**Solar powered toy ant: product brief**

**Who and why**
- For children from 6 years, sold in gift and museum shops.
- It should show that sunlight alone can move something: put the ant on a sunny table and it creeps off.

**Goals**
- Reads as a black ant at arm's length: six long legs, narrow waist, feelers, jaws.
- No battery, nothing to charge or switch on. It stops in the shade.
- Creeps at 4 mm/s or more on a smooth table in full sun.
- Starts unaided with the sun 30° above the horizon, and reaches full pace at 45°.

**Constraints**
- Solar supply rated 1 V and 0.025 W in full sun.
- 70 to 90 mm long, at most 100 mm wide.
- At most 10 g.
- Packed on our standard blister card, 160 x 122 mm and 30 mm deep overall.

**Use and environment**
- Indoors, on tables and window sills. Parts in the sun reach 55 °C, and it must still creep.
- Falls from a 0.75 m table are normal.
- Toy torque test: 0.34 N·m on any part that a child can grip.

**Business**
- 300,000 a year.
- Factory cost of at most 1 dollar, without the card.
- No repair or spare parts are planned.
- Processes and suppliers are open.

---

**What the sun gives and what the ant weighs**

I plan on 9 g, which is 0.088 N on the table. A silicon cell gives about half a volt, so 1 V means two in series. Each shows at least 7.3 x 10.4 mm to the sun. At 0.33 mA/mm² that is 25 mA, and I expect 23 mA under a clear cover.

A level panel gets the sine of the sun's height: 11.5 mA at 30° and 16 mA at 45°. Those two currents size the motor.

**How it moves**

| Choice | Taken | Alternative | Why the alternative loses |
|---|---|---|---|
| Drive | Off-centre weight on the motor shaft, raked pegs | Gears and wheels | Even at 20 mm/s a 10 mm wheel turns at 38 rpm. From 7,000 rpm that is 180:1, or three gear pairs with shafts, against a 1 dollar cost |
| Support | Short pegs under the body | The six long legs | Under a sixth of the weight, a 1.4 mm polyethylene leg reaching 32 mm sinks about 4 mm (0.0147 x 32³ / (3 x 200 x 0.19)) and swallows the shaking |
| Shaft | Fore and aft | Across | The can's underside is at z = 8, but the shelves over the peg slots beside it rise to z = 10.6 |
| Shell split | One level seam at z = 15 | Left and right halves | The seam would run over the cells |

**A weight that can lift the ant**

The weight is a half round of 1.9 mm radius and 3.5 mm length, in tungsten alloy. Less its collar's counterweight, it has 0.25 g·mm of unbalance. At 7,000 rpm (733 rad/s) it shakes with 0.25e-6 x 733² = 0.13 N, more than the ant's weight. In steel the same shape gives 0.06 N, which is less than that weight, so the dearer alloy stays.

The motor is a coreless unit, 6 mm across and 10 mm long, with 25 ohm and 0.9 mN·m/A.
- **Starting:** it needs 8 mA, or 0.007 mN·m. Lifting the weight takes 0.0025 of that and the brushes most of the rest. The panel's 23 mA gives 0.02 mN·m.
- **Running:** at 7,000 rpm the back EMF is 0.66 V. The remaining 0.34 V drives 14 mA through the winding.

**Pegs that turn shaking into steps**

The shaft lies fore and aft, so the force turns in the plane across the body and has no forward part. The rake of the pegs supplies that. Each peg starts upright inside its bar and curves back to land about 25° from vertical. Pressed down, it bends and pushes the ant on; unloaded, it springs forward.

There are six rear pegs under the abdomen, where the motor and panel sit, and four under the head. They taper from 1.9 to 1.7 mm in soft TPU. I expect about 3° of bend and 0.04 mm a turn. At 117 turns a second that is 4.7 mm/s, still to be tested.

The pegs stand in combs of two or three. Each comb's bar fits a tapered slot, and an off-centre stud lets it in only with the tips trailing.

**Panel over motor in a 22 mm abdomen**

The abdomen is the only part of an ant with room for the cells, so everything electrical goes there. The board rests on four ribs at z = 14.3. The can lies under it, its top at z = 14, in two saddles. A stop rib behind the can sets the spinning weight's place, 0.6 mm from the front post. The dome closes over the panel and peaks at z = 26.

**The waist**

An ant needs a thin waist, and the torque test acts on it. Belly and back alone give it too little section:
- **At the thorax:** belly and back both run unbroken through the thinnest place, and cemented together they have a section modulus of 3.4 mm³. The cross seam there is only a 0.15 mm groove.
- **Behind the waist:** dome and back end 0.6 mm apart, so the belly is alone. A rib 1.6 mm wide and 1.2 mm high raises its section modulus from about 2.4 to 4 mm³.

The test's 340 N·mm on 3.4 mm³ would be 100 MPa, and ABS yields at 42. So a solid keel runs under the belly from the abdomen's front post into the chin, about 4.6 mm wide and as deep.
- **Bending:** the keel has 15 mm³ by itself, where 340 N·mm makes 23 MPa. With the abdomen held, the head takes 42 x 15 / 35 = 18 N.
- **Twisting:** its 20 mm³ against torsion make 17 MPa of shear, where ABS yields at about 24.

The keel adds 0.5 g, which the 9 g include. It costs some of the ant's look: from above, the thinnest place is 4.7 mm wide and not 3, still about a fifth of the abdomen. From the side it is 6.7 mm deep and not 3.6, about a third of the abdomen.

**Jaws that fold**

In ABS, jaws with a 1.8 x 1.6 mm root would yield at about 3.3 N on the tip. Stopping the ant at that force takes 0.088 x 750 / 3.3 = 20 mm, so a head-first fall could bend one. In the torque test, 3.3 N less than 10 mm from the root is under 33 N·mm of the 340. A child could break a jaw and be left with a hard edge.

So both jaws are one piece of soft TPU. Folded right round over its free 6 mm, a jaw 1.8 mm wide stretches by 0.9 x 3.14 / 6 = 47% at its skin, and soft TPU takes 300% or more. The bar that joins them is glued onto the chin, behind the head's front wall and under the antennae's bosses.

**Legs that must not touch**

The long legs are for looks. In LDPE they give in the pack and in a fall. The hind feet hang 1.5 mm clear of the table, and I estimate 0.3 mm of sag. The legs come on two hubs inside the thorax, pressed onto keys of the belly and shut in by the back. The hubs stand 1.1 mm apart, since their clipped gates face each other.

**Pieces and processes**

At 300,000 a year every shaped piece is injection moulded.

| Piece | Count | Material | What moulding asks of the shape |
|---|---|---|---|
| Belly | 1 | ABS | Opens at the seam, with a step down to the keel beside the waist, whose round flanks still overhang there by about 0.1 mm and must be made upright before the tool is cut; 1° draft inside the bowl and on the keel; sprue on the keel's underside, below the thorax, so that the thickest part is fed while it shrinks. The solid keel sets the cooling time |
| Back | 1 | ABS | Opens at the seam; gate on the waist's rear end, beside the dome's collar |
| Dome | 1 | Clear PC | Polished tool; gate on the collar, out of the light's path |
| Leg cluster, front legs | 1 each | LDPE | Gate on the hub, so each leg fills from root to foot |
| Jaws | 1 | TPU | Parted at the flat underside; gate on the bar, hidden inside |
| Antenna | 2 | TPU | Parted in its own plane |
| Front comb, rear comb | 2 each | TPU | Parted in the plane of the pegs; gate on the stud, hidden inside |

**Bought units and two wires**

The motor comes with its weight crimped on. The panel comes as one unit: board, two overlapping cells, ribbon and poured epoxy. Two 0.6 mm leads loop out of the motor's rear cap, run forward beside the can and end on two pads under the board, clear of the weight. There is no control circuit and no switch.

**Putting it together**

1. Glue the four combs into the belly from below.
2. Cement the motor into its saddles and check that the weight swings free.
3. Solder the leads, then glue the panel onto its ribs.
4. Cement the dome on its two pins.
5. Glue the jaws onto the chin, press on both leg hubs and cement the back over them all.
6. Glue in the antennae and try the ant under a lamp.

There are no screws, and the ant can't be opened for repair.

**Check against the brief**

| Target | Verdict |
|---|---|
| Looks like a black ant | Met: six legs, waist, feelers and jaws, in black but for the clear dome |
| No battery or switch, stops in shade | Met: the panel feeds the motor directly |
| 4 mm/s | To be tested; 4.7 expected, but at 55 °C 100 turns x 0.04 mm make only 4.0, with nothing to spare. If it falls short, the pegs' rake or thickness must change |
| Starts at 30° of sun | To be tested; 11.5 mA against 8 |
| Full pace at 45° | To be tested; 16 mA against 14 |
| 1 V, 0.025 W | Met by the bare panel, 1 V x 25 mA; the cover takes about 2 mA |
| 70 to 90 mm long, up to 100 wide | Met: 81 and 70 |
| 10 g | Met: 9 g |
| 30 mm deep pack | Met: the ant is 26 high, which leaves 4 for card and blister, and its 81 x 70 fits the 160 x 122 card |
| Creeps at 55 °C | To be tested. Cells at 0.9 V leave about 6,000 rpm and 0.1 N; warm legs may sag more |
| Falls from 0.75 m | To be tested. In a head-first fall the jaws fold, at 47% of stretch against 300%, and the head takes the rest |
| Torque test, 0.34 N·m | To be tested. As bending, 340 N·mm on the keel's 15 mm³ is 23 MPa against a yield of 42; as twisting it is 17 against 24. The jaws fold before they take the torque. Legs, feelers and pegs aren't worked out and must be twisted too |
| 300,000 a year | Not shown. Moulding and bought units suit it, but cycle times, cavities, assembly hours and the suppliers' output must be worked out |
| 1 dollar | Not costed. Direct drive, no control circuit, no screws and two bought units serve it; quotes for motor, panel, moulding and assembly must be added up before any tool is cut |

The motor's figures are what I order it by. Motor and panel must run together in real sun before any tool is cut. Before release, waist, jaws, legs, feelers and pegs must pass the torque and fall tests.

design.py (build123d, millimetres) builds the pieces and their assembly, and ends with product, the parts list, where each made piece names the folder of its shop programs. Its other words: bodies: what moves as one, the first standing still; joins: how the copies of a body hold; joints: a tree, each at 0 in the pose drawn; rolls: how it runs on the floor; cables: drawn only; order: each copy with the way it comes from, and how far; show: about six seconds of the product at work; along: threaded on before the wire is fixed; in_place: wound, tied or threaded where it sits; limbs: a latch, tab or flap that bends as part of its piece; yearly: how many are made in a year; spec: the ratings, loads, sizes and flows of such a product; drives: what moves each axis.

FILE: design.py
"""Solar toy ant: two cells under a clear dome feed a vibration motor, and raked pegs turn its shaking into a creep."""
import functools
import math
from bisect import bisect
from itertools import accumulate

from build123d import *

# The head points to +y. Shells and legs have their origin on the table under the tail.

SEAM = 15  # one level seam runs through head, thorax, waist and abdomen
WALL = 1.5  # of all shells
DRAFT = 1
CEMENT = 0.2  # play of a cemented seat
LEAD_IN = 0.3
ROOT_R = 0.4  # where posts, pillars and bosses meet a wall
SOCKET_D, PIN_LENGTH, POST_D = 1.5, 2, 3.6  # pins in sockets locate the shells
SOCKET_RELIEF = 0.2  # room under a pin's tip
GATE_STUB, STUB_PLAY = 0.5, 0.1  # the most that a clipped gate stands proud, and the room beyond it

# Abdomen: an egg turned about the seam, rows of (y, radius)
EGG = [(-0.4, 0), (0.3, 1.8), (2.5, 4.6), (6, 7.6), (11, 10.2), (16.5, 11.1), (21.5, 10.4), (25, 7.8), (26.7, 3.9), (27.2, 0)]
EGG_R = max(radius for y, radius in EGG)
EGG_SINK = 0.2  # each half stops this short of the egg's axis, which drafts its rim
BOWL_BOTTOM = 5.5
POSTS_Y, POST_BORES = (2.4, 25), (2, 4.6)  # where the posts stand, and how high they are cored
COLLAR_R = 2.1  # the dome's clear stub toward the waist

# Waist: two beads, rows of (y, radius)
WAIST = [(27.9, 2.1), (28.6, 2.5), (29.3, 3.3), (29.9, 3.5), (30.5, 3.2), (31.1, 2.3), (32, 1.9), (33.4, 2.2), (34.7, 1.9), (36, 1.6), (37.7, 1.5), (38.5, 1.5)]
WAIST_GAP = GATE_STUB + STUB_PLAY  # between the dome's collar and the back, whose gates stand side by side in it
WAIST_SEAM_Y, CREASE_R = 37.7, 0.2  # the cross seam at the thorax is a groove in one moulding, since a joint there would snap
SPINE_W, SPINE_HEIGHT, SPINE_Y = 1.6, 1.2, (25.6, 29.9)  # a rib on the belly bridges the joint from the dome's front post into the large bead
KEEL_W, KEEL_Z, KEEL_Y, KEEL_EDGE = 4.5, (9.8, 14.4), (27.5, 58.5), 0.5  # under the belly from abdomen to chin: 15 mm3 by itself, for the torque test; its top stays clear of the legs

# Thorax: rows of (y, half width, height over the seam) and of (y, half width, depth under it)
THORAX = [(38, 1.6, 1.8), (39, 1.7, 2.2), (40.4, 1.9, 3.6), (42, 2.4, 4.9), (44, 3.1, 5.6), (47, 4.1, 5.7), (50, 4.6, 5), (53, 4, 3.7), (55, 2.9, 2.6), (56.3, 2.3, 2), (57.4, 2.5, 2.3), (58.4, 2.8, 2.7)]
CHEST = [(26.4, 1.7, 2.7), (29, 1.6, 2.6), (32, 1.4, 2.3), (35, 1.3, 2.1), (38, 1.6, 2.1), (41, 2, 2.2), (44, 2.9, 2.4), (47, 3.9, 2.7), (50, 4.4, 2.8), (53, 3.8, 2.6), (56, 2.3, 2.2), (58.4, 2.2, 2.1)]
THORAX_ROOM = [(41.8, 0.9, 2.6), (43, 1.3, 3.7), (45, 2, 4.2), (47.5, 2.7, 4.1), (50, 3.1, 3.5), (52.5, 2.6, 2.4), (54.4, 1.7, 1.4)]
CHEST_ROOM = [(49.2, 2.7, 1.3), (50.7, 2.9, 1.3), (52.5, 2.5, 1.2), (54.4, 1.6, 1)]
GROOVES = [(44.2, 17, 0.6), (50.3, 11, 0.1), (38.8, 0, 0.1)]  # y at the seam, forward lean, how far it has faded at the seam
GROOVE_R, GROOVE_DEPTH = 0.3, 0.15
SHOULDER_CREASE = (43.5, 17, 50, 80)  # a short crease behind the middle groove on each flank: y at the seam, lean, and its ends in degrees above the seam

# Head: half its plan as (x, y), and contours of (scale about the crown, share of the height)
HEAD_PLAN = [(0, 56.7), (4.5, 57), (7.6, 58.2), (8.7, 60.6), (8.7, 63.2), (7.7, 66.6), (5.7, 69.4), (2.9, 71.3), (0, 71.9)]
CROWN_Y, HEAD_HEIGHT, CHIN_DEPTH = 62.6, 6.2, 3.4
CROWN = [(1, 0), (0.97, 0.2), (0.9, 0.4), (0.77, 0.6), (0.6, 0.77), (0.42, 0.89), (0.24, 0.965), (0.07, 0.997)]
CHIN = [(1, 0), (0.985, 0.25), (0.95, 0.5), (0.88, 0.73), (0.77, 0.9), (0.6, 1)]
REVEAL = 0.2  # the chin stands back from the crown's rim
GAP_HEIGHT, GAP_DEPTH, GAP_NECK = 0.25, 0.6, 6.4  # an open seam runs under the crown's rim, all round but for the neck
EYE_AT, EYE_TILT, EYE_D, EYE_DEPTH = (5.3, 63), 40, 3.2, 0.2
CHEEK_AT, CHEEK_R, CHEEK_TURN = (8.5, 64.2, 16.2), 0.3, 12  # a short crease under each eye
JAW = [(68.8, 3.7, 5.3, 1.7), (70.2, 3.5, 5.3, 1.7), (71.3, 3.5, 5.3, 1.5), (72.6, 3, 5.4, 1.2), (74, 2.3, 5, 1.1), (75.4, 1.8, 3.8, 1), (76.5, 1.6, 2.2, 0.5)]  # y, inner x, outer x, thickness; the root is kept stout
JAW_TEETH = [(2.8, 72.9), (2.4, 73.7), (2, 74.5), (1.7, 75.3)]
TOOTH_R = 0.3
JAW_BAR_LENGTH, JAW_BAR_W, JAW_BAR_HEIGHT, JAW_BAR_Y = 10.6, 3, 1, 68  # joins the soft jaws; it lies on the chin, under the antennae's bosses
HEAD_PIN_Y, PILLAR_D = 64.3, 1.5

# The front legs share one hub and the other four a second; each hub is pressed onto a key of the chest and shut in by the back
HUB_HEIGHT, HUB_PLAY = 1.4, 0.1
HUB_ROOF = SEAM + HUB_HEIGHT + HUB_PLAY
FRONT_HUB_LENGTH, FRONT_HUB_W = 4.4, 2.8
REAR_HUB = [(40.7, 0.8), (44.2, 1.5)]  # y and radius of its ends
HUB_GAP = 2 * GATE_STUB + STUB_PLAY  # the gates of the two hubs face each other
FRONT_HUB_Y = sum(REAR_HUB[-1]) + HUB_GAP + FRONT_HUB_W / 2
KEY_LENGTH, KEY_W, KEY_TIGHT = 2.6, 1.2, 0.1
FRONT_KEY, REAR_KEY = (FRONT_HUB_Y, 0), (43.5, 90)  # y, and its turn from across the body

# Long legs, alike on both sides and soft enough to take a set in the pack: stations of (x, y, z, thickness) from the hub to the foot
ROOT_Z, ROOT_D, FRONT_ROOT_Y = SEAM + HUB_HEIGHT / 2, 1.2, 47.5
FOOT_D = 0.8  # the least that polyethylene fills
FRONT_LEG = [
    (1.5, FRONT_ROOT_Y, ROOT_Z, ROOT_D), (2.9, FRONT_ROOT_Y, ROOT_Z, ROOT_D), (4.3, 47.8, ROOT_Z, ROOT_D),  # root
    (7.6, 49.5, 16.4, 1.5), (10.5, 52.7, 18.4, 1.8), (12.3, 55.1, 20.2, 1.6),  # thigh
    (13.2, 56.5, 20.6, 1.5), (13.9, 58, 19.5, 1.5), (16.3, 62.5, 13.7, 1.6), (20.6, 67.5, 6.4, 1.2),  # knee and shin
    (22.2, 68.4, 5.1, FOOT_D), (25.9, 70.1, 3.4, FOOT_D), (30.6, 72.6, 2.2, FOOT_D),  # foot
]
MIDDLE_LEG = [
    (0.4, 43.5, ROOT_Z, ROOT_D), (1.4, 42.6, ROOT_Z, ROOT_D), (2.4, 41.7, ROOT_Z, ROOT_D),  # root
    (6.3, 38.4, 16.1, 1.4), (12.8, 34.9, 18.4, 1.8), (16.8, 32.7, 20.9, 1.6),  # thigh
    (18.6, 31.5, 21.6, 1.5), (20, 30.5, 20.3, 1.5), (24.8, 27.1, 14.3, 1.6), (29.7, 21.9, 7.2, 1.2),  # knee and shin
    (30.7, 21.3, 6.4, FOOT_D), (32.2, 20.4, 5.4, FOOT_D), (34.5, 18.7, 3.7, FOOT_D),  # foot
]
HIND_LEG = [
    (0.1, 40.6, ROOT_Z, ROOT_D), (0.9, 39.8, ROOT_Z, ROOT_D), (1.7, 39, ROOT_Z, ROOT_D),  # root
    (5.5, 35.1, 15.9, 1.4), (12.2, 30.5, 18.5, 1.9), (16.8, 26.9, 20.7, 1.7),  # thigh
    (18.4, 24.9, 21, 1.6), (18.6, 22.7, 19.7, 1.6), (18, 17.2, 16.1, 1.7), (17, 10.6, 11, 1.2),  # knee and shin
    (16.8, 8.5, 9.4, FOOT_D), (16.9, 2.6, 4.9, FOOT_D), (18, -4.2, 1.9, FOOT_D),  # foot
]
LEG_OVAL = 0.8  # width over depth
NOTCH_W, NOTCH_FLARE = 1.4, 7  # arches in the back that the legs leave by, widening toward the seam

# Antenna, in its own plane from the mouth of its hole: stations of (out, 0, up, thickness)
ANTENNA = [(-0.2, 0, 0.1, 0.7), (0.6, 0, 0.55, 0.75), (1.6, 0, 0.8, 0.75), (3.3, 0, 0.9, 0.65), (7.4, 0, 0.8, 0.65), (12.6, 0, -1.3, 0.65), (15, 0, -2.8, 0.65), (16.8, 0, -4.1, 0.4)]
ANTENNA_AT, ANTENNA_SWEEP, ANTENNA_OVAL = (3, 67, 19.1), 35, 1.2
STEM, STEM_TOP = [(-0.25, 0.55), (0.5, 0.3)], 0.7  # out and radius of its ends: drop-shaped, it goes in one way round only; its flat top stands in the open mouth
MOUTH_DEPTH, MOUTH_FLARE = 0.4, 10
HOLE_DEPTH, HOLE_FLOOR, BOSS_D = 2, 0.9, 3.7  # the stem slips in, stops on the floor and is glued

# Pegs stand in combs. A comb's tapered bar slips into a slot of the belly, stops on its roof and is glued along both flanks
BAR_W, BAR_DEPTH, BAR_PLAY, BAR_TAPER, SLOT_WALL, SLOT_MOUTH = 2, 5, 0.1, 2, 1, 0.45
STUD_AT = 0.4  # a plain stud stands behind the middle of the bar, so a comb goes in with its tips trailing only
PEG_ROOT_D, PEG_TIP_D = 1.9, 1.7
FRONT_COMB = dict(x=3.8, y=61.5, count=2, pitch=6.4, rake=2.7, top=14, roots=(11.8, 11.7, 12.3))  # y: the hindmost peg; roots: the bar's lower edge
REAR_COMB = dict(x=5, y=9.1, count=3, pitch=5.8, rake=1.7, top=9.6, roots=(7.9, 5.9, 6.3))
PEG_FLEX, STRIDE = 3, 3

# Motor, bought with its weight on
MOTOR_D, MOTOR_LENGTH, MOTOR_FRONT_Y, MOTOR_Z = 6, 10, 18.5, 11
SHAFT_D, SHAFT_PLAY, SHAFT_INSIDE, NOSE_D, NOSE_LENGTH = 0.8, 0.04, 8.5, 2.2, 0.3
CAN_RIM, CAP_SINK = 0.4, 0.2
WEIGHT_R, WEIGHT_COLLAR_R, WEIGHT_LENGTH, WEIGHT_GAP = 1.9, 0.9, 3.5, 0.5  # 0.25 g mm, which shakes with 0.13 N at full speed
SADDLES_Y, SADDLE_W, SADDLE_TOP, RIB = (11.5, 17), 1.4, 11.8, 1.2
CHANNEL_W = 6.3  # between the shelves over the rear combs
MOTOR_STOP_TOP = 9.6  # a rib behind the can, under its leads, sets the weight's place
MOTOR_RPM = 7000

# Panel, bought as one unit: two cells on a black board, under clear epoxy; they are shingled
BOARD_T, BOARD_PLAY, LEDGE_X, LEDGE_Z = 1, 0.3, 6.6, 14.3
PANEL_Z = LEDGE_Z + BOARD_T
BOARD_EDGE = [(2, 3.1), (2.7, 3.5), (4, 4.7), (6.7, 8.2), (8.4, 12), (9, 16.5), (8.6, 20.6), (7.4, 22.7), (5.5, 24.2), (3.7, 24.8), (2.1, 25)]
CELL_LENGTH, CELL_W, CELL_T, CELL_Y, SHINGLE = 8.1, 10.4, 0.2, 7.3, 0.8
FINGERS, FINGER_PITCH, FINGER_W, FINGER_T = 8, 1.3, 0.15, 0.03
RIBBON_LENGTH, RIBBON_W, RIBBON_T = 13.2, 0.8, 0.1
RESIN_HEIGHT, RESIN_Y = 1.7, 15
RESIN = [(1, 0), (0.96, 0.3), (0.88, 0.55), (0.73, 0.77), (0.52, 0.91), (0.3, 0.975), (0.1, 1)]
PAD_SIZE = (2.4, 3, 0.1)
LEAD_D, LEAD_EXIT, LEAD_BEND, LEAD_PAD = 0.6, (0.8, 0.8), 2, (4.8, 19.2)

BELOW = (Align.CENTER, Align.CENTER, Align.MAX)
ABOVE = (Align.CENTER, Align.CENTER, Align.MIN)
SEAM_PLANE = Plane.XY.offset(SEAM)


def between(rows, at):
    """The row at `at`, on straight lines between rows that are sorted by their first value."""
    k = min(max(bisect([row[0] for row in rows], at), 1), len(rows) - 1)
    share = (at - rows[k - 1][0]) / (rows[k][0] - rows[k - 1][0])
    return [a + (b - a) * share for a, b in zip(rows[k - 1], rows[k])]


def loop(points):
    """A face inside a smooth closed curve."""
    return Face(Wire([Edge.make_spline(points, periodic=True, parameters=list(range(len(points) + 1)))]))


def side_line(half, inset=0.0, count=16):
    """Even points along the right half of a rounded outline, moved inward by inset."""
    line = Edge.make_spline([Vector(x, y) for x, y in half], tangents=[(1, 0, 0), (-1, 0, 0)], scale=False)
    return [line @ (k / count) + Vector(0, 0, inset).cross(line % (k / count)) for k in range(count + 1)]


def contour(half, inset, z, size=1.0, about=0.0):
    """The whole outline at height z, scaled about a point of the centre line."""
    right = [(p.X * size, about + (p.Y - about) * size, z) for p in side_line(half, inset)]
    return loop(right + [(-x, y, z) for x, y, z in right[-2:0:-1]])


def oval(x, y, width, height):
    """An upright oval across the body, widest at the seam."""
    return loop([(x + width * math.sin(a), y, SEAM - height * math.cos(a)) for a in (k * math.tau / 16 for k in range(16))])


def egg(wall, z):
    """The abdomen's egg less a wall, with its axis at height z."""
    line = side_line([(r, y) for y, r in EGG], wall, 24)
    with BuildPart() as part:
        with BuildSketch():
            with BuildLine():
                Spline(*line, tangents=[(1, 0), (-1, 0)], tangent_scalars=(1, 1))
                Line(line[-1], line[0])
            make_face()
        revolve(axis=Axis.Y)
    return Pos(0, 0, z) * Rot(0, 90 if z < SEAM else -90, 0) * part.part


def mound(contours, inset, height):
    """The head's plan drawn in to its crown, or down to the chin."""
    with BuildPart() as part:
        loft([contour(HEAD_PLAN, inset, SEAM + height * share, size, CROWN_Y) for size, share in contours])
    return part.part


def trunk(rows, way):
    """Half of a body of ovals along y, above the seam (way 1) or below it (-1)."""
    with BuildPart() as part:
        loft([oval(0, y, width, way * height) for y, width, height in rows])
        split(bisect_by=SEAM_PLANE, keep=Keep.TOP if way > 0 else Keep.BOTTOM)
    return part.part


def beads(rows, way):
    """Half of the turned waist, above the seam (way 1) or below it (-1)."""
    with BuildPart() as part:
        with BuildSketch(SEAM_PLANE):
            with BuildLine():
                Spline(*[(r, y) for y, r in rows])
                Polyline(rows[-1][::-1], (0, rows[-1][0]), (0, rows[0][0]), rows[0][::-1])
            make_face()
        revolve(axis=Axis((0, 0, SEAM), (0, -way, 0)), revolution_arc=180)
    return part.part


def limb_path(stations):
    return Edge.make_spline([Vector(s[:3]) for s in stations])


def limb(stations, ovalness, step=1.0):
    """A slender tapering limb: oval sections, square to a curve through its stations."""
    path = limb_path(stations)
    run = [0, *accumulate(math.dist(a[:3], b[:3]) for a, b in zip(stations, stations[1:]))]
    sizes = [(r / run[-1], s[3]) for r, s in zip(run, stations)]
    count, sections = round(path.length / step), []
    for t in (k / count for k in range(count + 1)):
        depth, way = between(sizes, t)[1], path % t
        across = way.cross(Vector(0, 0, 1)).normalized() * max(depth * ovalness, min(depth, FOOT_D)) / 2
        up = across.cross(way).normalized() * depth / 2
        sections.append(loop([path @ t + up * math.cos(a) + across * math.sin(a) for a in (k * math.tau / 8 for k in range(8))]))
    with BuildPart() as part:
        loft(sections)
    return part.part


def pin(diameter, length):
    """The pin for a socket of that diameter: it hangs from z = 0, with a lead-in and room for cement."""
    with BuildPart() as part:
        Cylinder((diameter - CEMENT) / 2, length, align=BELOW)
        chamfer(part.edges().sort_by(Axis.Z)[0], LEAD_IN / 2)
    return part.part


def socket(diameter, length):
    """The room for such a pin, with a chamfered mouth."""
    radius = diameter / 2
    with BuildPart() as part:
        Cylinder(radius, length + SOCKET_RELIEF, align=BELOW)
        Cone(radius, radius + LEAD_IN / 2, LEAD_IN / 2, align=BELOW)
    return part.part


def span_of(comb):
    return (comb["count"] - 1) * comb["pitch"]


def bar_plan(comb, width, side=0):
    """The plan of a comb's bar, or of what surrounds it, under the belly's right (1) or left (-1) side."""
    span = span_of(comb)
    with BuildSketch() as plan:
        with Locations((side * comb["x"], comb["y"] * abs(side) + span / 2)):
            SlotCenterToCenter(span, width, rotation=90)
    return plan.sketch


def posts_plan():
    """The two posts of the abdomen, each tied to the wall at its end."""
    with BuildSketch(SEAM_PLANE) as plan:
        with Locations(*[(0, y + way * POST_D / 2) for y, way in zip(POSTS_Y, (-1, 1))]):
            SlotCenterToCenter(POST_D, POST_D, rotation=90)
    return plan.sketch


def drop_plan(ends, grow=0.0):
    """Two circles of (x, radius), joined by their tangents."""
    (x0, r0), (x1, r1) = ends
    lean = math.asin((r0 - r1) / (x1 - x0))
    flank = [(x + (r + grow) * math.sin(lean), -(r + grow) * math.cos(lean)) for x, r in ends]
    with BuildSketch() as plan:
        for x, r in ends:
            with Locations((x, 0)):
                Circle(r + grow)
        Polygon(*flank, *[(x, -y) for x, y in flank[::-1]], align=None)
    return plan.sketch


def rear_hub_plan(grow=0.0):
    return Rot(0, 0, 90) * drop_plan(REAR_HUB, grow)


def front_hub_plan(grow=0.0):
    with BuildSketch() as plan:
        with Locations((0, FRONT_HUB_Y)):
            SlotOverall(FRONT_HUB_LENGTH + 2 * grow, FRONT_HUB_W + 2 * grow)
    return plan.sketch


def key_plan(key, grow=0.0):
    y, turn = key
    with BuildSketch() as plan:
        with Locations((0, y)):
            SlotOverall(KEY_LENGTH + 2 * grow, KEY_W + 2 * grow, rotation=turn)
    return plan.sketch


def upstand(plan, height):
    """A key or rib that stands on the seam, with a lead-in round its top."""
    with BuildPart() as part:
        extrude(Pos(0, 0, SEAM) * plan, amount=height)
        chamfer(part.edges().group_by(Axis.Z)[-1], LEAD_IN)
    return part.part


def spine(grow=0.0):
    """The belly's rib across the joint of dome and back; grown, it is its room in both."""
    with BuildSketch() as plan:
        with Locations((0, sum(SPINE_Y) / 2)):
            SlotCenterToCenter(SPINE_Y[1] - SPINE_Y[0], SPINE_W + 2 * grow, rotation=90)
    return upstand(plan.sketch, SPINE_HEIGHT + grow)


def keel():
    """The belly's keel, which carries thorax and head on the abdomen."""
    bottom, top = KEEL_Z
    with BuildPart() as part:
        with BuildSketch(Plane.XY.offset(bottom)):
            with Locations((0, sum(KEEL_Y) / 2)):
                SlotCenterToCenter(KEEL_Y[1] - KEEL_Y[0], KEEL_W, rotation=90)
        extrude(amount=top - bottom, taper=-DRAFT)
        chamfer(part.edges().group_by(Axis.Z)[0], KEEL_EDGE)
    return part.part


def antenna_place(side):
    x, y, z = ANTENNA_AT
    return Location((side * x, y, z), (0, 0, 90 - side * (90 - ANTENNA_SWEEP)))


def roots(room):
    """The edges where what stands in a room above the seam meets its vault."""
    return [edge for edge in room.edges().filter_by(GeomType.BSPLINE) if (edge @ 0.5).Z > SEAM + ROOT_R]


def make_dome():
    with BuildPart() as room:
        add(egg(WALL, SEAM - EGG_SINK))
        extrude(posts_plan(), amount=EGG_R, taper=-DRAFT, mode=Mode.SUBTRACT)
        split(bisect_by=SEAM_PLANE)
        fillet(roots(room.part), ROOT_R)
    with BuildPart() as dome:
        add(egg(0, SEAM - EGG_SINK))
        with Locations((0, WAIST[0][0] - WAIST_GAP, SEAM - EGG_SINK / 2)):
            Cylinder(COLLAR_R, WALL, rotation=(-90, 0, 0), align=BELOW)
        add(room.part, mode=Mode.SUBTRACT)
        split(bisect_by=SEAM_PLANE)
        for y, depth in zip(POSTS_Y, POST_BORES):
            with Locations(Location((0, y, SEAM), (180, 0, 0))):
                add(socket(SOCKET_D, depth), mode=Mode.SUBTRACT)
        add(spine(CEMENT / 2), mode=Mode.SUBTRACT)
    return dome.part


def bowl_room():
    """The inside of the bowl, less the posts, the shelves over the comb slots, the motor's saddles and stop and the panel's ribs"""
    floor, shelf = BOWL_BOTTOM + WALL, REAR_COMB["top"] + SLOT_WALL
    span = span_of(REAR_COMB)
    with BuildPart() as fittings:
        with BuildSketch(Plane.XY.offset(shelf)):
            with Locations(*[(side * (CHANNEL_W + EGG_R) / 2, REAR_COMB["y"] + span / 2) for side in (1, -1)]):
                Rectangle(EGG_R, span + BAR_W + 2 * SLOT_WALL)
        extrude(amount=BOWL_BOTTOM - shelf, taper=-DRAFT)
        with BuildSketch(Plane.XY.offset(SADDLE_TOP)):
            with Locations(*[(0, y) for y in SADDLES_Y]):
                Rectangle(2 * EGG_R, SADDLE_W)
        extrude(amount=BOWL_BOTTOM - SADDLE_TOP, taper=-DRAFT)
        with BuildSketch(Plane.XY.offset(LEDGE_Z)):
            with Locations(*[(side * (LEDGE_X + EGG_R) / 2, y) for y in SADDLES_Y for side in (1, -1)]):
                Rectangle(EGG_R - LEDGE_X, RIB)
        extrude(amount=SADDLE_TOP - LEDGE_Z, taper=-DRAFT)
        with BuildSketch(Plane.XY.offset(MOTOR_STOP_TOP)):
            with Locations((0, MOTOR_FRONT_Y - MOTOR_LENGTH - CEMENT / 2)):
                Rectangle(RIB, MOTOR_LENGTH / 2, align=(Align.CENTER, Align.MAX))
        extrude(amount=BOWL_BOTTOM - MOTOR_STOP_TOP, taper=-DRAFT)
        # Seat for the 6 mm can of the motor, with a flared mouth
        with BuildSketch(Plane.XZ.offset(-MOTOR_FRONT_Y)):
            with Locations((0, MOTOR_Z)):
                Circle((MOTOR_D + CEMENT) / 2)
                Polygon(*[(side * ((MOTOR_D + CEMENT) / 2 + flare), z) for side, flare, z in ((-1, 0, 0), (1, 0, 0), (1, LEAD_IN, 1), (-1, LEAD_IN, 1))], align=None)
        extrude(amount=MOTOR_LENGTH, mode=Mode.SUBTRACT)
        extrude(posts_plan(), amount=BOWL_BOTTOM - SEAM, taper=-DRAFT)
    with BuildPart() as room:
        add(egg(WALL, SEAM + EGG_SINK))
        split(bisect_by=SEAM_PLANE, keep=Keep.BOTTOM)
        split(bisect_by=Plane.XY.offset(floor))
        add(fittings.part, mode=Mode.SUBTRACT)
    return room.part


def chin_room():
    """The inside of the chin, less the housings of the comb slots and the bridge that takes the head's pin"""
    with BuildPart() as room:
        add(mound(CHIN, REVEAL + WALL, WALL - CHIN_DEPTH))
        with BuildSketch(SEAM_PLANE):
            for side in (1, -1):
                add(bar_plan(FRONT_COMB, BAR_W + 2 * SLOT_WALL, side))
            with Locations((0, HEAD_PIN_Y)):
                Rectangle(2 * FRONT_COMB["x"], SOCKET_D + 2 * SLOT_WALL)
            with Locations((0, FRONT_COMB["y"] + FRONT_COMB["pitch"])):
                with GridLocations(4 * FRONT_COMB["x"], 0, 2, 1):
                    Rectangle(2 * FRONT_COMB["x"], FRONT_COMB["pitch"])
        extrude(amount=-CHIN_DEPTH, mode=Mode.SUBTRACT)
    return room.part


def jaw_blade(rows, grow=0.0):
    with BuildPart() as part:
        loft([oval((inner + outer) / 2, y, (outer - inner) / 2 + grow, thick + grow) for y, inner, outer, thick in rows])
    return part.part


def jaw():
    """The right jaw: a toothed crescent with its flat underside in the seam, thickest at its root."""
    blade = jaw_blade(JAW)
    with BuildPart() as part:
        add(blade)
        split(bisect_by=SEAM_PLANE)
        with Locations(*[(x, y, SEAM) for x, y in JAW_TEETH]):
            Cylinder(TOOTH_R, 2, mode=Mode.SUBTRACT)
    return part.part


def jaw_bar_plan(grow=0.0):
    with BuildSketch() as plan:
        with Locations((0, JAW_BAR_Y)):
            SlotOverall(JAW_BAR_LENGTH + 2 * grow, JAW_BAR_W + 2 * grow)
    return plan.sketch


def make_jaws():
    """Both jaws on a bar, soft enough to fold."""
    right_jaw, bar = jaw(), jaw_bar_plan()
    with BuildPart() as jaws:
        extrude(Pos(0, 0, SEAM) * bar, amount=JAW_BAR_HEIGHT)
        add(right_jaw)
        mirror(right_jaw, about=Plane.YZ)
    return jaws.part


def stud_holes():
    """Through the roof of each comb's slot, with a lead-in from below"""
    with BuildPart() as holes:
        for comb in (FRONT_COMB, REAR_COMB):
            with Locations(*[(side * comb["x"], comb["y"] + STUD_AT * span_of(comb), comb["top"]) for side in (1, -1)]):
                Cylinder(SOCKET_D / 2, SLOT_WALL, align=ABOVE)
                Cone((SOCKET_D + LEAD_IN) / 2, SOCKET_D / 2, LEAD_IN, align=ABOVE)
    return holes.part


def make_belly():
    with BuildPart() as bowl:
        add(egg(0, SEAM + EGG_SINK))
        split(bisect_by=SEAM_PLANE, keep=Keep.BOTTOM)
        split(bisect_by=Plane.XY.offset(BOWL_BOTTOM))
    parts = [bowl.part, beads([(EGG[-2][0], COLLAR_R), *WAIST], -1), trunk(CHEST, -1), mound(CHIN, REVEAL, -CHIN_DEPTH), keel()]
    rooms = [bowl_room(), trunk(CHEST_ROOM, -1), chin_room(), stud_holes()]
    upstands = [spine(), *[upstand(key_plan(key), HUB_HEIGHT) for key in (FRONT_KEY, REAR_KEY)]]
    with BuildPart() as belly:
        for part in parts:
            add(part)
        for room in rooms:
            add(room, mode=Mode.SUBTRACT)
        for comb, underside in ((FRONT_COMB, SEAM - CHIN_DEPTH), (REAR_COMB, BOWL_BOTTOM)):
            for z, depth, taper in ((comb["top"], BAR_DEPTH, BAR_TAPER), (underside + SLOT_MOUTH, 2 * SLOT_MOUTH, 45)):  # the slot, then its lead-in
                with BuildSketch(Plane.XY.offset(z)):
                    for side in (1, -1):
                        add(bar_plan(comb, BAR_W + BAR_PLAY, side))
                extrude(amount=-depth, taper=-taper, mode=Mode.SUBTRACT)
        with Locations((0, HEAD_PIN_Y, SEAM)):
            add(socket(SOCKET_D, PIN_LENGTH), mode=Mode.SUBTRACT)
        add(upstands)
        for y, length in zip(POSTS_Y, (PIN_LENGTH, SPINE_HEIGHT + PIN_LENGTH)):
            with Locations(Location((0, y, SEAM), (180, 0, 0))):
                add(pin(SOCKET_D, length))
    return belly.part


def on_skin(skin, origin, way):
    """Where a ray from inside leaves a body."""
    return max((point for point, normal in skin.find_intersection_points(Axis(origin, way))), key=lambda p: (p - Vector(origin)).dot(Vector(way)))


def bead_over(thorax, y, lean, radius, lifts):
    """A round bead that lies over the thorax in a leaning plane; lifts: (degrees above the seam, how far it is raised out of full depth)."""
    plane = Plane((0, y, SEAM), x_dir=(1, 0, 0), z_dir=(0, -math.cos(math.radians(lean)), math.sin(math.radians(lean))))
    points = []
    for angle, lift in lifts:
        way = plane.x_dir * math.cos(math.radians(angle)) + plane.y_dir * math.sin(math.radians(angle))
        points.append(on_skin(thorax, plane.origin, way) + way * (radius - GROOVE_DEPTH + lift))
    path = Edge.make_spline(points)
    with BuildPart() as part:
        with BuildSketch(Plane(path @ 0, x_dir=plane.z_dir, z_dir=path % 0)):
            Circle(radius)
        sweep(path=path)
    return part.part


def groove(thorax, y, lean, fade):
    """A groove right over the thorax, which fades toward the seam."""
    return bead_over(thorax, y, lean, GROOVE_R, [(a, (fade + GROOVE_DEPTH) * math.cos(math.radians(a)) ** 8) for a in range(6, 175, 14)])


def shoulder_crease(thorax):
    """The short crease on the right flank, which runs out at both ends."""
    y, lean, low, high = SHOULDER_CREASE
    return bead_over(thorax, y, lean, CREASE_R, [((low + high) / 2 + (high - low) * k / 4, GROOVE_DEPTH * k * k / 2) for k in range(-2, 3)])


def eye(crown):
    """The right eye as a cutter: a shallow round with a domed floor."""
    top = on_skin(crown, (*EYE_AT, SEAM), (0, 0, 1))
    with BuildPart() as part:
        with BuildSketch(Plane.XZ):
            with BuildLine():
                TangentArc((0, -EYE_DEPTH / 3), (EYE_D / 2 - EYE_DEPTH, -1.7 * EYE_DEPTH), tangent=(1, 0))
                Polyline((EYE_D / 2 - EYE_DEPTH, -1.7 * EYE_DEPTH), (EYE_D / 2 + 0.5, 0.3), (0, 0.3), (0, -EYE_DEPTH / 3))
            make_face()
        revolve(axis=Axis.Z)
    return Location(top, (0, EYE_TILT, 0)) * part.part


@functools.cache
def back_skin():
    """Head, thorax and waist as one solid body, with eyes, creases and grooves."""
    crown, thorax, waist = mound(CROWN, 0, HEAD_HEIGHT), trunk(THORAX, 1), beads(WAIST, 1)
    right_marks, grooves = (eye(crown), shoulder_crease(thorax)), [groove(thorax, *row) for row in GROOVES]
    with BuildPart() as skin:
        add(crown)
        add(thorax)
        add(waist)
        with Locations((0, WAIST_SEAM_Y, SEAM)):
            Torus(between(WAIST, WAIST_SEAM_Y)[1] + CREASE_R - GROOVE_DEPTH, CREASE_R, rotation=(90, 0, -90), mode=Mode.SUBTRACT)
        for mark in right_marks:
            add(mark, mode=Mode.SUBTRACT)
            mirror(mark, about=Plane.YZ, mode=Mode.SUBTRACT)
        with Locations(*[Location((side * CHEEK_AT[0], *CHEEK_AT[1:]), (90, side * CHEEK_TURN, 0)) for side in (1, -1)]):
            Cylinder(CHEEK_R, 8, mode=Mode.SUBTRACT)
        for cutter in grooves:
            add(cutter, mode=Mode.SUBTRACT)
    return skin.part


@functools.cache
def back_rooms():
    """What is hollow under head and thorax, less the pillars and the antennae's bosses"""
    head, thorax = mound(CROWN, WALL, HEAD_HEIGHT - WALL), trunk(THORAX_ROOM, 1)
    with BuildPart() as rooms:
        add(head)
        add(thorax)
        for y, z in ((HEAD_PIN_Y, SEAM), (FRONT_HUB_Y, HUB_ROOF)):
            with BuildSketch(Plane.XY.offset(z)):
                with Locations((0, y)):
                    Circle(PILLAR_D / 2)
            extrude(amount=HEAD_HEIGHT, taper=-DRAFT, mode=Mode.SUBTRACT)
        with BuildSketch(Plane.XY.offset(ANTENNA_AT[2] - HOLE_DEPTH - HOLE_FLOOR)):
            with Locations(*[(side * ANTENNA_AT[0], ANTENNA_AT[1]) for side in (1, -1)]):
                Circle(BOSS_D / 2)
        extrude(amount=HEAD_HEIGHT, taper=-DRAFT, mode=Mode.SUBTRACT)
        fillet(roots(rooms.part), ROOT_R)
    return rooms.part


def back_notches():
    """Rooms for the hubs, the jaws' bar and the spine, and an arch for each leg and jaw"""
    flare = math.radians(NOTCH_FLARE)
    touch, foot = NOTCH_W / 2 * Vector(math.cos(flare), math.sin(flare)), NOTCH_W / 2 / math.cos(flare) + HUB_HEIGHT * math.tan(flare)
    y, *root = JAW[0]
    jaw_room, spine_room = jaw_blade([(y - CEMENT, *root), *JAW[1:]], CEMENT / 2), spine(CEMENT / 2)
    with BuildPart() as notches:
        for stations in (FRONT_LEG, MIDDLE_LEG, HIND_LEG):
            for side in (1, -1):
                start, end = (Vector(side * s[0], s[1], ROOT_Z) for s in (stations[0], stations[2]))
                with BuildSketch(Plane(start, x_dir=Vector(0, 0, 1).cross(end - start), z_dir=end - start)):
                    with BuildLine():
                        ThreePointArc(touch, (0, NOTCH_W / 2), (-touch.X, touch.Y))
                        Polyline((-touch.X, touch.Y), (-foot, -HUB_HEIGHT), (foot, -HUB_HEIGHT), touch)
                    make_face()
                extrude(amount=(end - start).length + 1.5, dir=end - start)
        for plan in (front_hub_plan, rear_hub_plan):
            extrude(Pos(0, 0, HUB_ROOF) * plan(CEMENT), amount=-2 * HUB_HEIGHT)
        extrude(Pos(0, 0, SEAM + JAW_BAR_HEIGHT + HUB_PLAY) * jaw_bar_plan(CEMENT), amount=-2 * JAW_BAR_HEIGHT)
        add(jaw_room)
        mirror(jaw_room, about=Plane.YZ)
        split(bisect_by=SEAM_PLANE)
        add(spine_room)
    return notches.part


def head_gap():
    """The open seam under the crown's rim, as a cutter that reaches out past it."""
    with BuildPart() as gap:
        extrude(contour(HEAD_PLAN, -GAP_DEPTH, SEAM), amount=GAP_HEIGHT, dir=(0, 0, 1))
        extrude(contour(HEAD_PLAN, GAP_DEPTH, SEAM), amount=GAP_HEIGHT, dir=(0, 0, 1), mode=Mode.SUBTRACT)
        with Locations((0, HEAD_PLAN[0][1], SEAM)):
            Box(GAP_NECK, GAP_NECK, HEAD_HEIGHT, mode=Mode.SUBTRACT)
    return gap.part


def antenna_holes():
    """Blind, with a mouth that flares out through the crown."""
    plan = drop_plan(STEM, CEMENT / 2)
    with BuildPart() as hole:
        extrude(Pos(0, 0, -MOUTH_DEPTH) * plan, amount=MOUTH_DEPTH - HOLE_DEPTH)
        extrude(Pos(0, 0, -MOUTH_DEPTH) * plan, amount=HOLE_DEPTH, taper=-MOUTH_FLARE)
    return [antenna_place(side) * hole.part for side in (1, -1)]


def head_pin():
    """It stands in the chin"""
    return Pos(0, HEAD_PIN_Y, SEAM) * pin(SOCKET_D, PIN_LENGTH)


def make_back():
    skin, hollows, locator = back_skin(), (back_rooms(), back_notches(), head_gap(), *antenna_holes()), head_pin()
    with BuildPart() as back:
        add(skin)
        for hollow in hollows:
            add(hollow, mode=Mode.SUBTRACT)
        add(locator)
    return back.part


def legs_on_hub(plan, key, right_legs):
    """Pairs of legs on a hub, whose slot grips the chest's key and has a lead-in from below."""
    legs, slot = [limb(stations, LEG_OVAL) for stations in right_legs], Pos(0, 0, SEAM) * key_plan(key, -KEY_TIGHT / 2)
    with BuildPart() as part:
        extrude(Pos(0, 0, SEAM) * plan, amount=HUB_HEIGHT)
        for leg in legs:
            add(leg)
            mirror(leg, about=Plane.YZ)
        extrude(slot, amount=HUB_HEIGHT, mode=Mode.SUBTRACT)
        chamfer(part.faces().filter_by(Plane.XY).sort_by(Axis.Z)[0].inner_wires()[0].edges(), LEAD_IN / 2)
    return part.part


def make_front_legs():
    return legs_on_hub(front_hub_plan(), FRONT_KEY, [FRONT_LEG])


def make_leg_cluster():
    return legs_on_hub(rear_hub_plan(), REAR_KEY, [MIDDLE_LEG, HIND_LEG])


def make_antenna():
    feeler, plan = limb(ANTENNA, ANTENNA_OVAL, 0.5), drop_plan(STEM)
    with BuildPart() as antenna:
        extrude(Pos(0, 0, -HOLE_DEPTH) * plan, amount=HOLE_DEPTH + STEM_TOP)
        chamfer(antenna.edges().group_by(Axis.Z)[0], LEAD_IN / 2)
        add(feeler)
    return antenna.part


def peg(comb):
    """One peg: upright in the bar, curving back to a round tip on the table."""
    top, tip = comb["top"] - 1, Vector(0, -comb["rake"], PEG_TIP_D / 2)
    path = Edge.make_tangent_arc((0, 0, top), (0, 0, -1), tip)
    rings = [(path @ t, path % t, (PEG_ROOT_D + (PEG_TIP_D - PEG_ROOT_D) * t) / 2) for t in (0, 0.25, 0.5, 0.75, 1)]
    with BuildPart() as part:
        loft([Plane(at, x_dir=(1, 0, 0), z_dir=way) * Face(Wire.make_circle(r)) for at, way, r in rings])
        with Locations(Plane(tip, x_dir=(1, 0, 0), z_dir=path % 1)):
            Sphere(PEG_TIP_D / 2, arc_size1=0, align=ABOVE)
    return part.part


def comb_of(comb):
    span, one = span_of(comb), peg(comb)
    edge = list(zip((-BAR_W / 2 - 0.2, span / 2, span + BAR_W / 2 + 0.2), comb["roots"]))
    with BuildPart() as part:
        extrude(Pos(0, 0, comb["top"]) * bar_plan(comb, BAR_W), amount=-BAR_DEPTH, taper=-BAR_TAPER)
        chamfer(part.edges().group_by(Axis.Z)[-1], LEAD_IN)
        with BuildSketch(Plane.YZ):
            with BuildLine():
                Spline(*edge)
                Polyline(edge[-1], (edge[-1][0], 0), (edge[0][0], 0), edge[0])
            make_face()
        extrude(amount=BAR_W, both=True, mode=Mode.SUBTRACT)
        with Locations(*[(0, k * comb["pitch"]) for k in range(comb["count"])]):
            add(one)
        with Locations(Location((0, STUD_AT * span, comb["top"]), (180, 0, 0))):
            add(pin(SOCKET_D, SLOT_WALL - SOCKET_RELIEF))
    return part.part


def make_front_comb():
    return comb_of(FRONT_COMB)


def make_rear_comb():
    return comb_of(REAR_COMB)


def make_motor_can():
    """The shaft points to +z from the front face at z = 0."""
    with BuildPart() as can:
        Cylinder(MOTOR_D / 2, MOTOR_LENGTH, align=BELOW)
        fillet(can.edges().sort_by(Axis.Z)[-1], CAN_RIM)
        Cylinder(NOSE_D / 2, NOSE_LENGTH, align=ABOVE)
        with Locations((0, 0, -MOTOR_LENGTH)):
            Cylinder(MOTOR_D / 2 - CAN_RIM, CAP_SINK, align=ABOVE, mode=Mode.SUBTRACT)  # the brush cap lies inside the rolled rim
        with Locations((0, 0, NOSE_LENGTH)):
            Hole((SHAFT_D + SHAFT_PLAY) / 2, SHAFT_INSIDE + WEIGHT_GAP)
    return can.part


def make_motor_rotor():
    with BuildPart() as rotor:
        with Locations((0, 0, WEIGHT_GAP + WEIGHT_LENGTH)):
            Cylinder(SHAFT_D / 2, WEIGHT_GAP + WEIGHT_LENGTH + SHAFT_INSIDE, align=BELOW)
        chamfer(rotor.edges().sort_by(Axis.Z)[-1], 0.1)
    return rotor.part


def make_weight():
    """A half round with a collar, which the motor's maker has crimped onto the shaft."""
    with BuildPart() as weight:
        with BuildSketch():
            Circle(WEIGHT_R)
            split(bisect_by=Plane.XZ)
            Circle(WEIGHT_COLLAR_R)
            Circle(SHAFT_D / 2, mode=Mode.SUBTRACT)
        extrude(amount=WEIGHT_LENGTH)
    return weight.part


def board_plan():
    """The board's edge as arcs through three points each, with a notch round both posts."""
    notch = POST_D / 2 + BOARD_PLAY
    points = [*BOARD_EDGE, (0, POSTS_Y[1] - notch), *[(-x, y) for x, y in BOARD_EDGE[::-1]], (0, POSTS_Y[0] + notch), BOARD_EDGE[0]]
    with BuildSketch() as plan:
        with BuildLine():
            for k in range(0, len(points) - 1, 2):
                ThreePointArc(*points[k:k + 3])
        make_face()
    return plan.sketch


def make_panel_board():
    with BuildPart() as board:
        extrude(board_plan(), amount=BOARD_T, dir=(0, 0, 1))
    return board.part


def make_solder_pad():
    with BuildPart() as pad:
        Box(*PAD_SIZE, align=BELOW)
    return pad.part


def make_solar_cell():
    """Half a volt; raised fingers gather the current toward the front edge."""
    with BuildPart() as cell:
        Box(CELL_W, CELL_LENGTH, CELL_T, align=(Align.CENTER, Align.MIN, Align.MIN))
        with BuildSketch(Plane.XY.offset(CELL_T)):
            with Locations((0, (CELL_LENGTH - SHINGLE) / 2)):
                with GridLocations(FINGER_PITCH, 0, FINGERS, 1):
                    Rectangle(FINGER_W, CELL_LENGTH - SHINGLE - 0.1)
        extrude(amount=FINGER_T)
    return cell.part


def make_ribbon():
    """Lies on the front cell's edge and steps down to the board at both ends."""
    under = [(RIBBON_LENGTH / 2, 0), (CELL_W / 2 + 0.4, 0), (CELL_W / 2 + 0.1, CELL_T)]
    under += [(-x, z) for x, z in under[::-1]]
    with BuildPart() as ribbon:
        with BuildSketch(Plane.XZ):
            Polygon(*under, *[(x, z + RIBBON_T) for x, z in under[::-1]], align=None)
        extrude(amount=RIBBON_W / 2, both=True)
    return ribbon.part


FRONT_CELL_Y = CELL_Y + CELL_LENGTH - SHINGLE
SHINGLE_TILT = math.degrees(math.atan(CELL_T / (CELL_LENGTH - SHINGLE)))
CELL_PLACES = [Location((0, CELL_Y, PANEL_Z)), Location((0, FRONT_CELL_Y, PANEL_Z + CELL_T * CELL_LENGTH / (CELL_LENGTH - SHINGLE)), (-SHINGLE_TILT, 0, 0))]
RIBBON_Y = FRONT_CELL_Y + CELL_LENGTH - RIBBON_W / 2


def make_resin_lens():
    """Poured over the cells, out to the board's edge."""
    plan = [(r, y) for y, r in EGG]
    lens = [contour(plan, WALL + 2 * BOARD_PLAY, PANEL_Z + RESIN_HEIGHT * share, size, RESIN_Y) for size, share in RESIN]
    with BuildPart() as resin:
        loft(lens)
        extrude(Pos(0, 0, LEDGE_Z) * board_plan(), amount=EGG_R, dir=(0, 0, 1), mode=Mode.INTERSECT)
        with BuildSketch(Plane.XY.offset(PANEL_Z)):
            with Locations((0, CELL_Y)):
                Rectangle(CELL_W, 2 * CELL_LENGTH - SHINGLE, align=(Align.CENTER, Align.MIN))
            with Locations((0, RIBBON_Y)):
                Rectangle(RIBBON_LENGTH, RIBBON_W)
        extrude(amount=2 * CELL_T + 2 * FINGER_T, mode=Mode.SUBTRACT)
    return resin.part


def lead(side):
    """A motor lead: out of the brush cap, round in a loop, forward beside the can and up to its pad"""
    cap, (out, up), (x, y) = MOTOR_FRONT_Y - MOTOR_LENGTH + CAP_SINK, LEAD_EXIT, LEAD_PAD
    run = LEDGE_Z - PAD_SIZE[2] - LEAD_BEND
    return [
        ["body", [side * out, cap, MOTOR_Z + up], [0, -1, 0]],
        ["body", [side * (x + out) / 2, cap - LEAD_BEND, (MOTOR_Z + up + run) / 2], [side, 0, 0]],
        ["body", [side * x, cap, run], [0, 1, 0]],
        ["body", [side * x, y - LEAD_BEND, run], [0, 1, 0]],
        ["body", [side * x, y, LEDGE_Z - PAD_SIZE[2]], [0, 0, 1]],
    ]

if __name__ == "__main__":
    front_comb, rear_comb, antenna, cell, pad = make_front_comb(), make_rear_comb(), make_antenna(), make_solar_cell(), make_solder_pad()
    motor = Location((0, MOTOR_FRONT_Y, MOTOR_Z), (-90, 0, 180))
    assembly = Compound(children=[
        Location() * make_belly(),  # Belly-1
        Location() * make_back(),  # Back-1
        Location() * make_dome(),  # Dome-1
        Location() * make_leg_cluster(),  # Leg cluster-1
        Location() * make_front_legs(),  # Front legs-1
        Location() * make_jaws(),  # Jaws-1
        *[antenna_place(side) * antenna for side in (1, -1)],  # Antenna
        *[Location((side * FRONT_COMB["x"], FRONT_COMB["y"], 0)) * front_comb for side in (1, -1)],  # Front comb
        *[Location((side * REAR_COMB["x"], REAR_COMB["y"], 0)) * rear_comb for side in (1, -1)],  # Rear comb
        motor * make_motor_can(),  # Motor can-1
        motor * make_motor_rotor(),  # Motor rotor-1
        motor * Location((0, 0, WEIGHT_GAP)) * make_weight(),  # Weight-1
        Location((0, 0, LEDGE_Z)) * make_panel_board(),  # Panel board-1
        *[Location((side * LEAD_PAD[0], LEAD_PAD[1], LEDGE_Z)) * pad for side in (1, -1)],  # Solder pad
        *[place * cell for place in CELL_PLACES],  # Solar cell
        Location((0, RIBBON_Y, PANEL_Z)) * make_ribbon(),  # Ribbon-1
        Location() * make_resin_lens(),  # Resin lens-1
    ])


def flexing_pegs(name, comb):
    """Each peg bends back about its root as the weight presses it down."""
    pegs = []
    for copy, side in ((1, "right"), (2, "left")):
        for k in range(comb["count"]):
            y = k * comb["pitch"]
            root = min(between(list(zip((0, 0.5, 1), comb["roots"])), k / (comb["count"] - 1))[1] - 0.8, comb["top"] - 3)
            box = [[-BAR_W, y - comb["rake"] - BAR_W / 2, -1], [BAR_W, y + BAR_W / 2, root]]
            pegs.append({"name": f"{side} {name.lower()} peg {k + 1}", "of": f"{name} comb-{copy}", "box": box, "at": [(3 - 2 * copy) * comb["x"], comb["y"] + y, root], "axis": [1, 0, 0], "range": [-PEG_FLEX, 0]})
    return pegs


PEGS = flexing_pegs("Front", FRONT_COMB) + flexing_pegs("Rear", REAR_COMB)
MOTOR = "coreless solar vibration motor 6 x 10 with tungsten weight, 1.5 V, 25 ohm, 60 mA stalled, 0.9 mN m/A, starts on 0.2 V and 8 mA"
PANEL = "small solar panel 1 V 25 mA, oval 22 x 18 x 2.7, monocrystalline, epoxy"
BLACK = "#202022 plastic"
product = {
    "name": "Solar toy ant",
    "yearly": 300000,
    "pieces": {
        "Belly": {"folder": "belly", "material": "ABS", "finish": BLACK},
        "Back": {"folder": "back", "material": "ABS", "finish": BLACK},
        "Dome": {"folder": "dome", "material": "PC", "finish": "clear"},
        "Leg cluster": {"folder": "leg_cluster", "material": "LDPE", "finish": BLACK},  # of 200 MPa, so that the feet hang clear of the table
        "Front legs": {"folder": "front_legs", "material": "LDPE", "finish": BLACK},
        "Jaws": {"folder": "jaws", "material": "TPU", "finish": BLACK},
        "Antenna": {"folder": "antenna", "material": "TPU", "finish": BLACK},
        "Front comb": {"folder": "front_comb", "material": "TPU", "finish": "black rubber"},
        "Rear comb": {"folder": "rear_comb", "material": "TPU", "finish": "black rubber"},
        "Motor can": {"bought": MOTOR, "material": "steel, nickel plated", "finish": "nickel", "grams": 1.25},
        "Motor rotor": {"bought": MOTOR, "material": "stainless steel", "finish": "steel", "grams": 0.05},  # the shaft alone; the coil is weighed with the can
        "Weight": {"bought": MOTOR, "material": "tungsten alloy", "finish": "steel", "grams": 0.39},
        "Panel board": {"bought": PANEL, "material": "fibreglass and epoxy", "finish": "black plastic", "grams": 0.57},
        "Solder pad": {"bought": PANEL, "material": "tinned copper", "finish": "tinned", "grams": 0.006},
        "Solar cell": {"bought": PANEL, "material": "silicon", "finish": "#27346e plastic", "grams": 0.04},
        "Ribbon": {"bought": PANEL, "material": "tinned copper", "finish": "tinned", "grams": 0.01},
        "Resin lens": {"bought": PANEL, "material": "epoxy", "finish": "clear", "grams": 0.37},
    },
    "bodies": {"body": ["Belly-1"], "rotor": ["Motor rotor-1", "Weight-1"]},
    "joins": [
        ["Back-1", "Belly-1", "glue"], ["Dome-1", "Belly-1", "glue"],
        ["Motor can-1", "Belly-1", "glue"], ["Panel board-1", "Belly-1", "glue"],
        ["Leg cluster-1", "Belly-1", "press"], ["Front legs-1", "Belly-1", "press"], ["Jaws-1", "Belly-1", "glue"],
        *[[f"{name}-{k}", "Belly-1", "glue"] for name in ("Front comb", "Rear comb") for k in (1, 2)],
        *[[f"Antenna-{k}", "Back-1", "glue"] for k in (1, 2)],
        ["Solar cell-1", "Panel board-1", "solder"], ["Solar cell-2", "Solar cell-1", "solder"], ["Ribbon-1", "Solar cell-2", "solder"], ["Ribbon-1", "Panel board-1", "solder"],
        ["Resin lens-1", "Panel board-1", "glue"],
    ],
    "joints": [{"name": "motor", "type": "hinge", "on": "body", "moves": "rotor", "at": [0, MOTOR_FRONT_Y, MOTOR_Z], "axis": [0, 1, 0]}],
    "drives": [{"joint": "motor", "by": ["Motor can-1", "Motor rotor-1"], "rated": 0.000015, "peak": 0.00002, "speed": MOTOR_RPM * 6}],  # on 17 mA, and on the panel's full 23
    # The motor starts on 8 mA, which is a sun 21 degrees high, and takes 14 mA at 1 V and full speed, which is a sun 38 degrees high.
    # The leads are soldered on before the panel goes in, and a dot of hot-melt on each relieves its joint; solder and dots are not drawn
    "cables": [{"d": LEAD_D, "finish": finish, "through": lead(side)} for side, finish in ((1, "red plastic"), (-1, "blue plastic"))],
    "order": [
        {"put": ["Belly-1"]},
        {"put": ["Front comb-1", "Front comb-2", "Rear comb-1", "Rear comb-2"], "from": [0, 0, -1], "travel": 10},
        {"put": ["Motor can-1", "Motor rotor-1", "Weight-1"], "from": [0, 0, 1], "travel": 15},
        {"group": "panel", "steps": [  # as its supplier builds it
            {"put": ["Panel board-1", "Solder pad-1", "Solder pad-2"]},
            *[{"put": [copy], "from": [0, 0, 1], "travel": 5} for copy in ("Solar cell-1", "Solar cell-2", "Ribbon-1")],
            {"put": ["Resin lens-1"], "in_place": "poured"},
        ]},
        {"put": ["@panel"], "from": [0, 0, 1], "travel": 10},
        *[{"put": [copy], "from": [0, 0, 1], "travel": 15} for copy in ("Dome-1", "Jaws-1", "Leg cluster-1", "Front legs-1", "Back-1")],
        {"put": ["Antenna-1", "Antenna-2"], "from": [0, 0, 1], "travel": 10},
    ],
    "limbs": PEGS,
    "rolls": {"along": [0, 1, 0], "wheels": []},  # it has no wheels and doesn't roll: it creeps over the table on its pegs
    # With the weight below, the pegs bend and push the ant on; with it above, they spring forward again.
    "show": [{"move": {"motor": 180 * k, "roll": STRIDE * (k // 2), **{peg["name"]: -PEG_FLEX * (1 - k % 2) for peg in PEGS}}, "seconds": 0.3, "steady": True} for k in range(1, 22)],
    "spec": {"grams": 9, "size": [None, 83, 25], "volts": 1, "watts": 0.025},
}
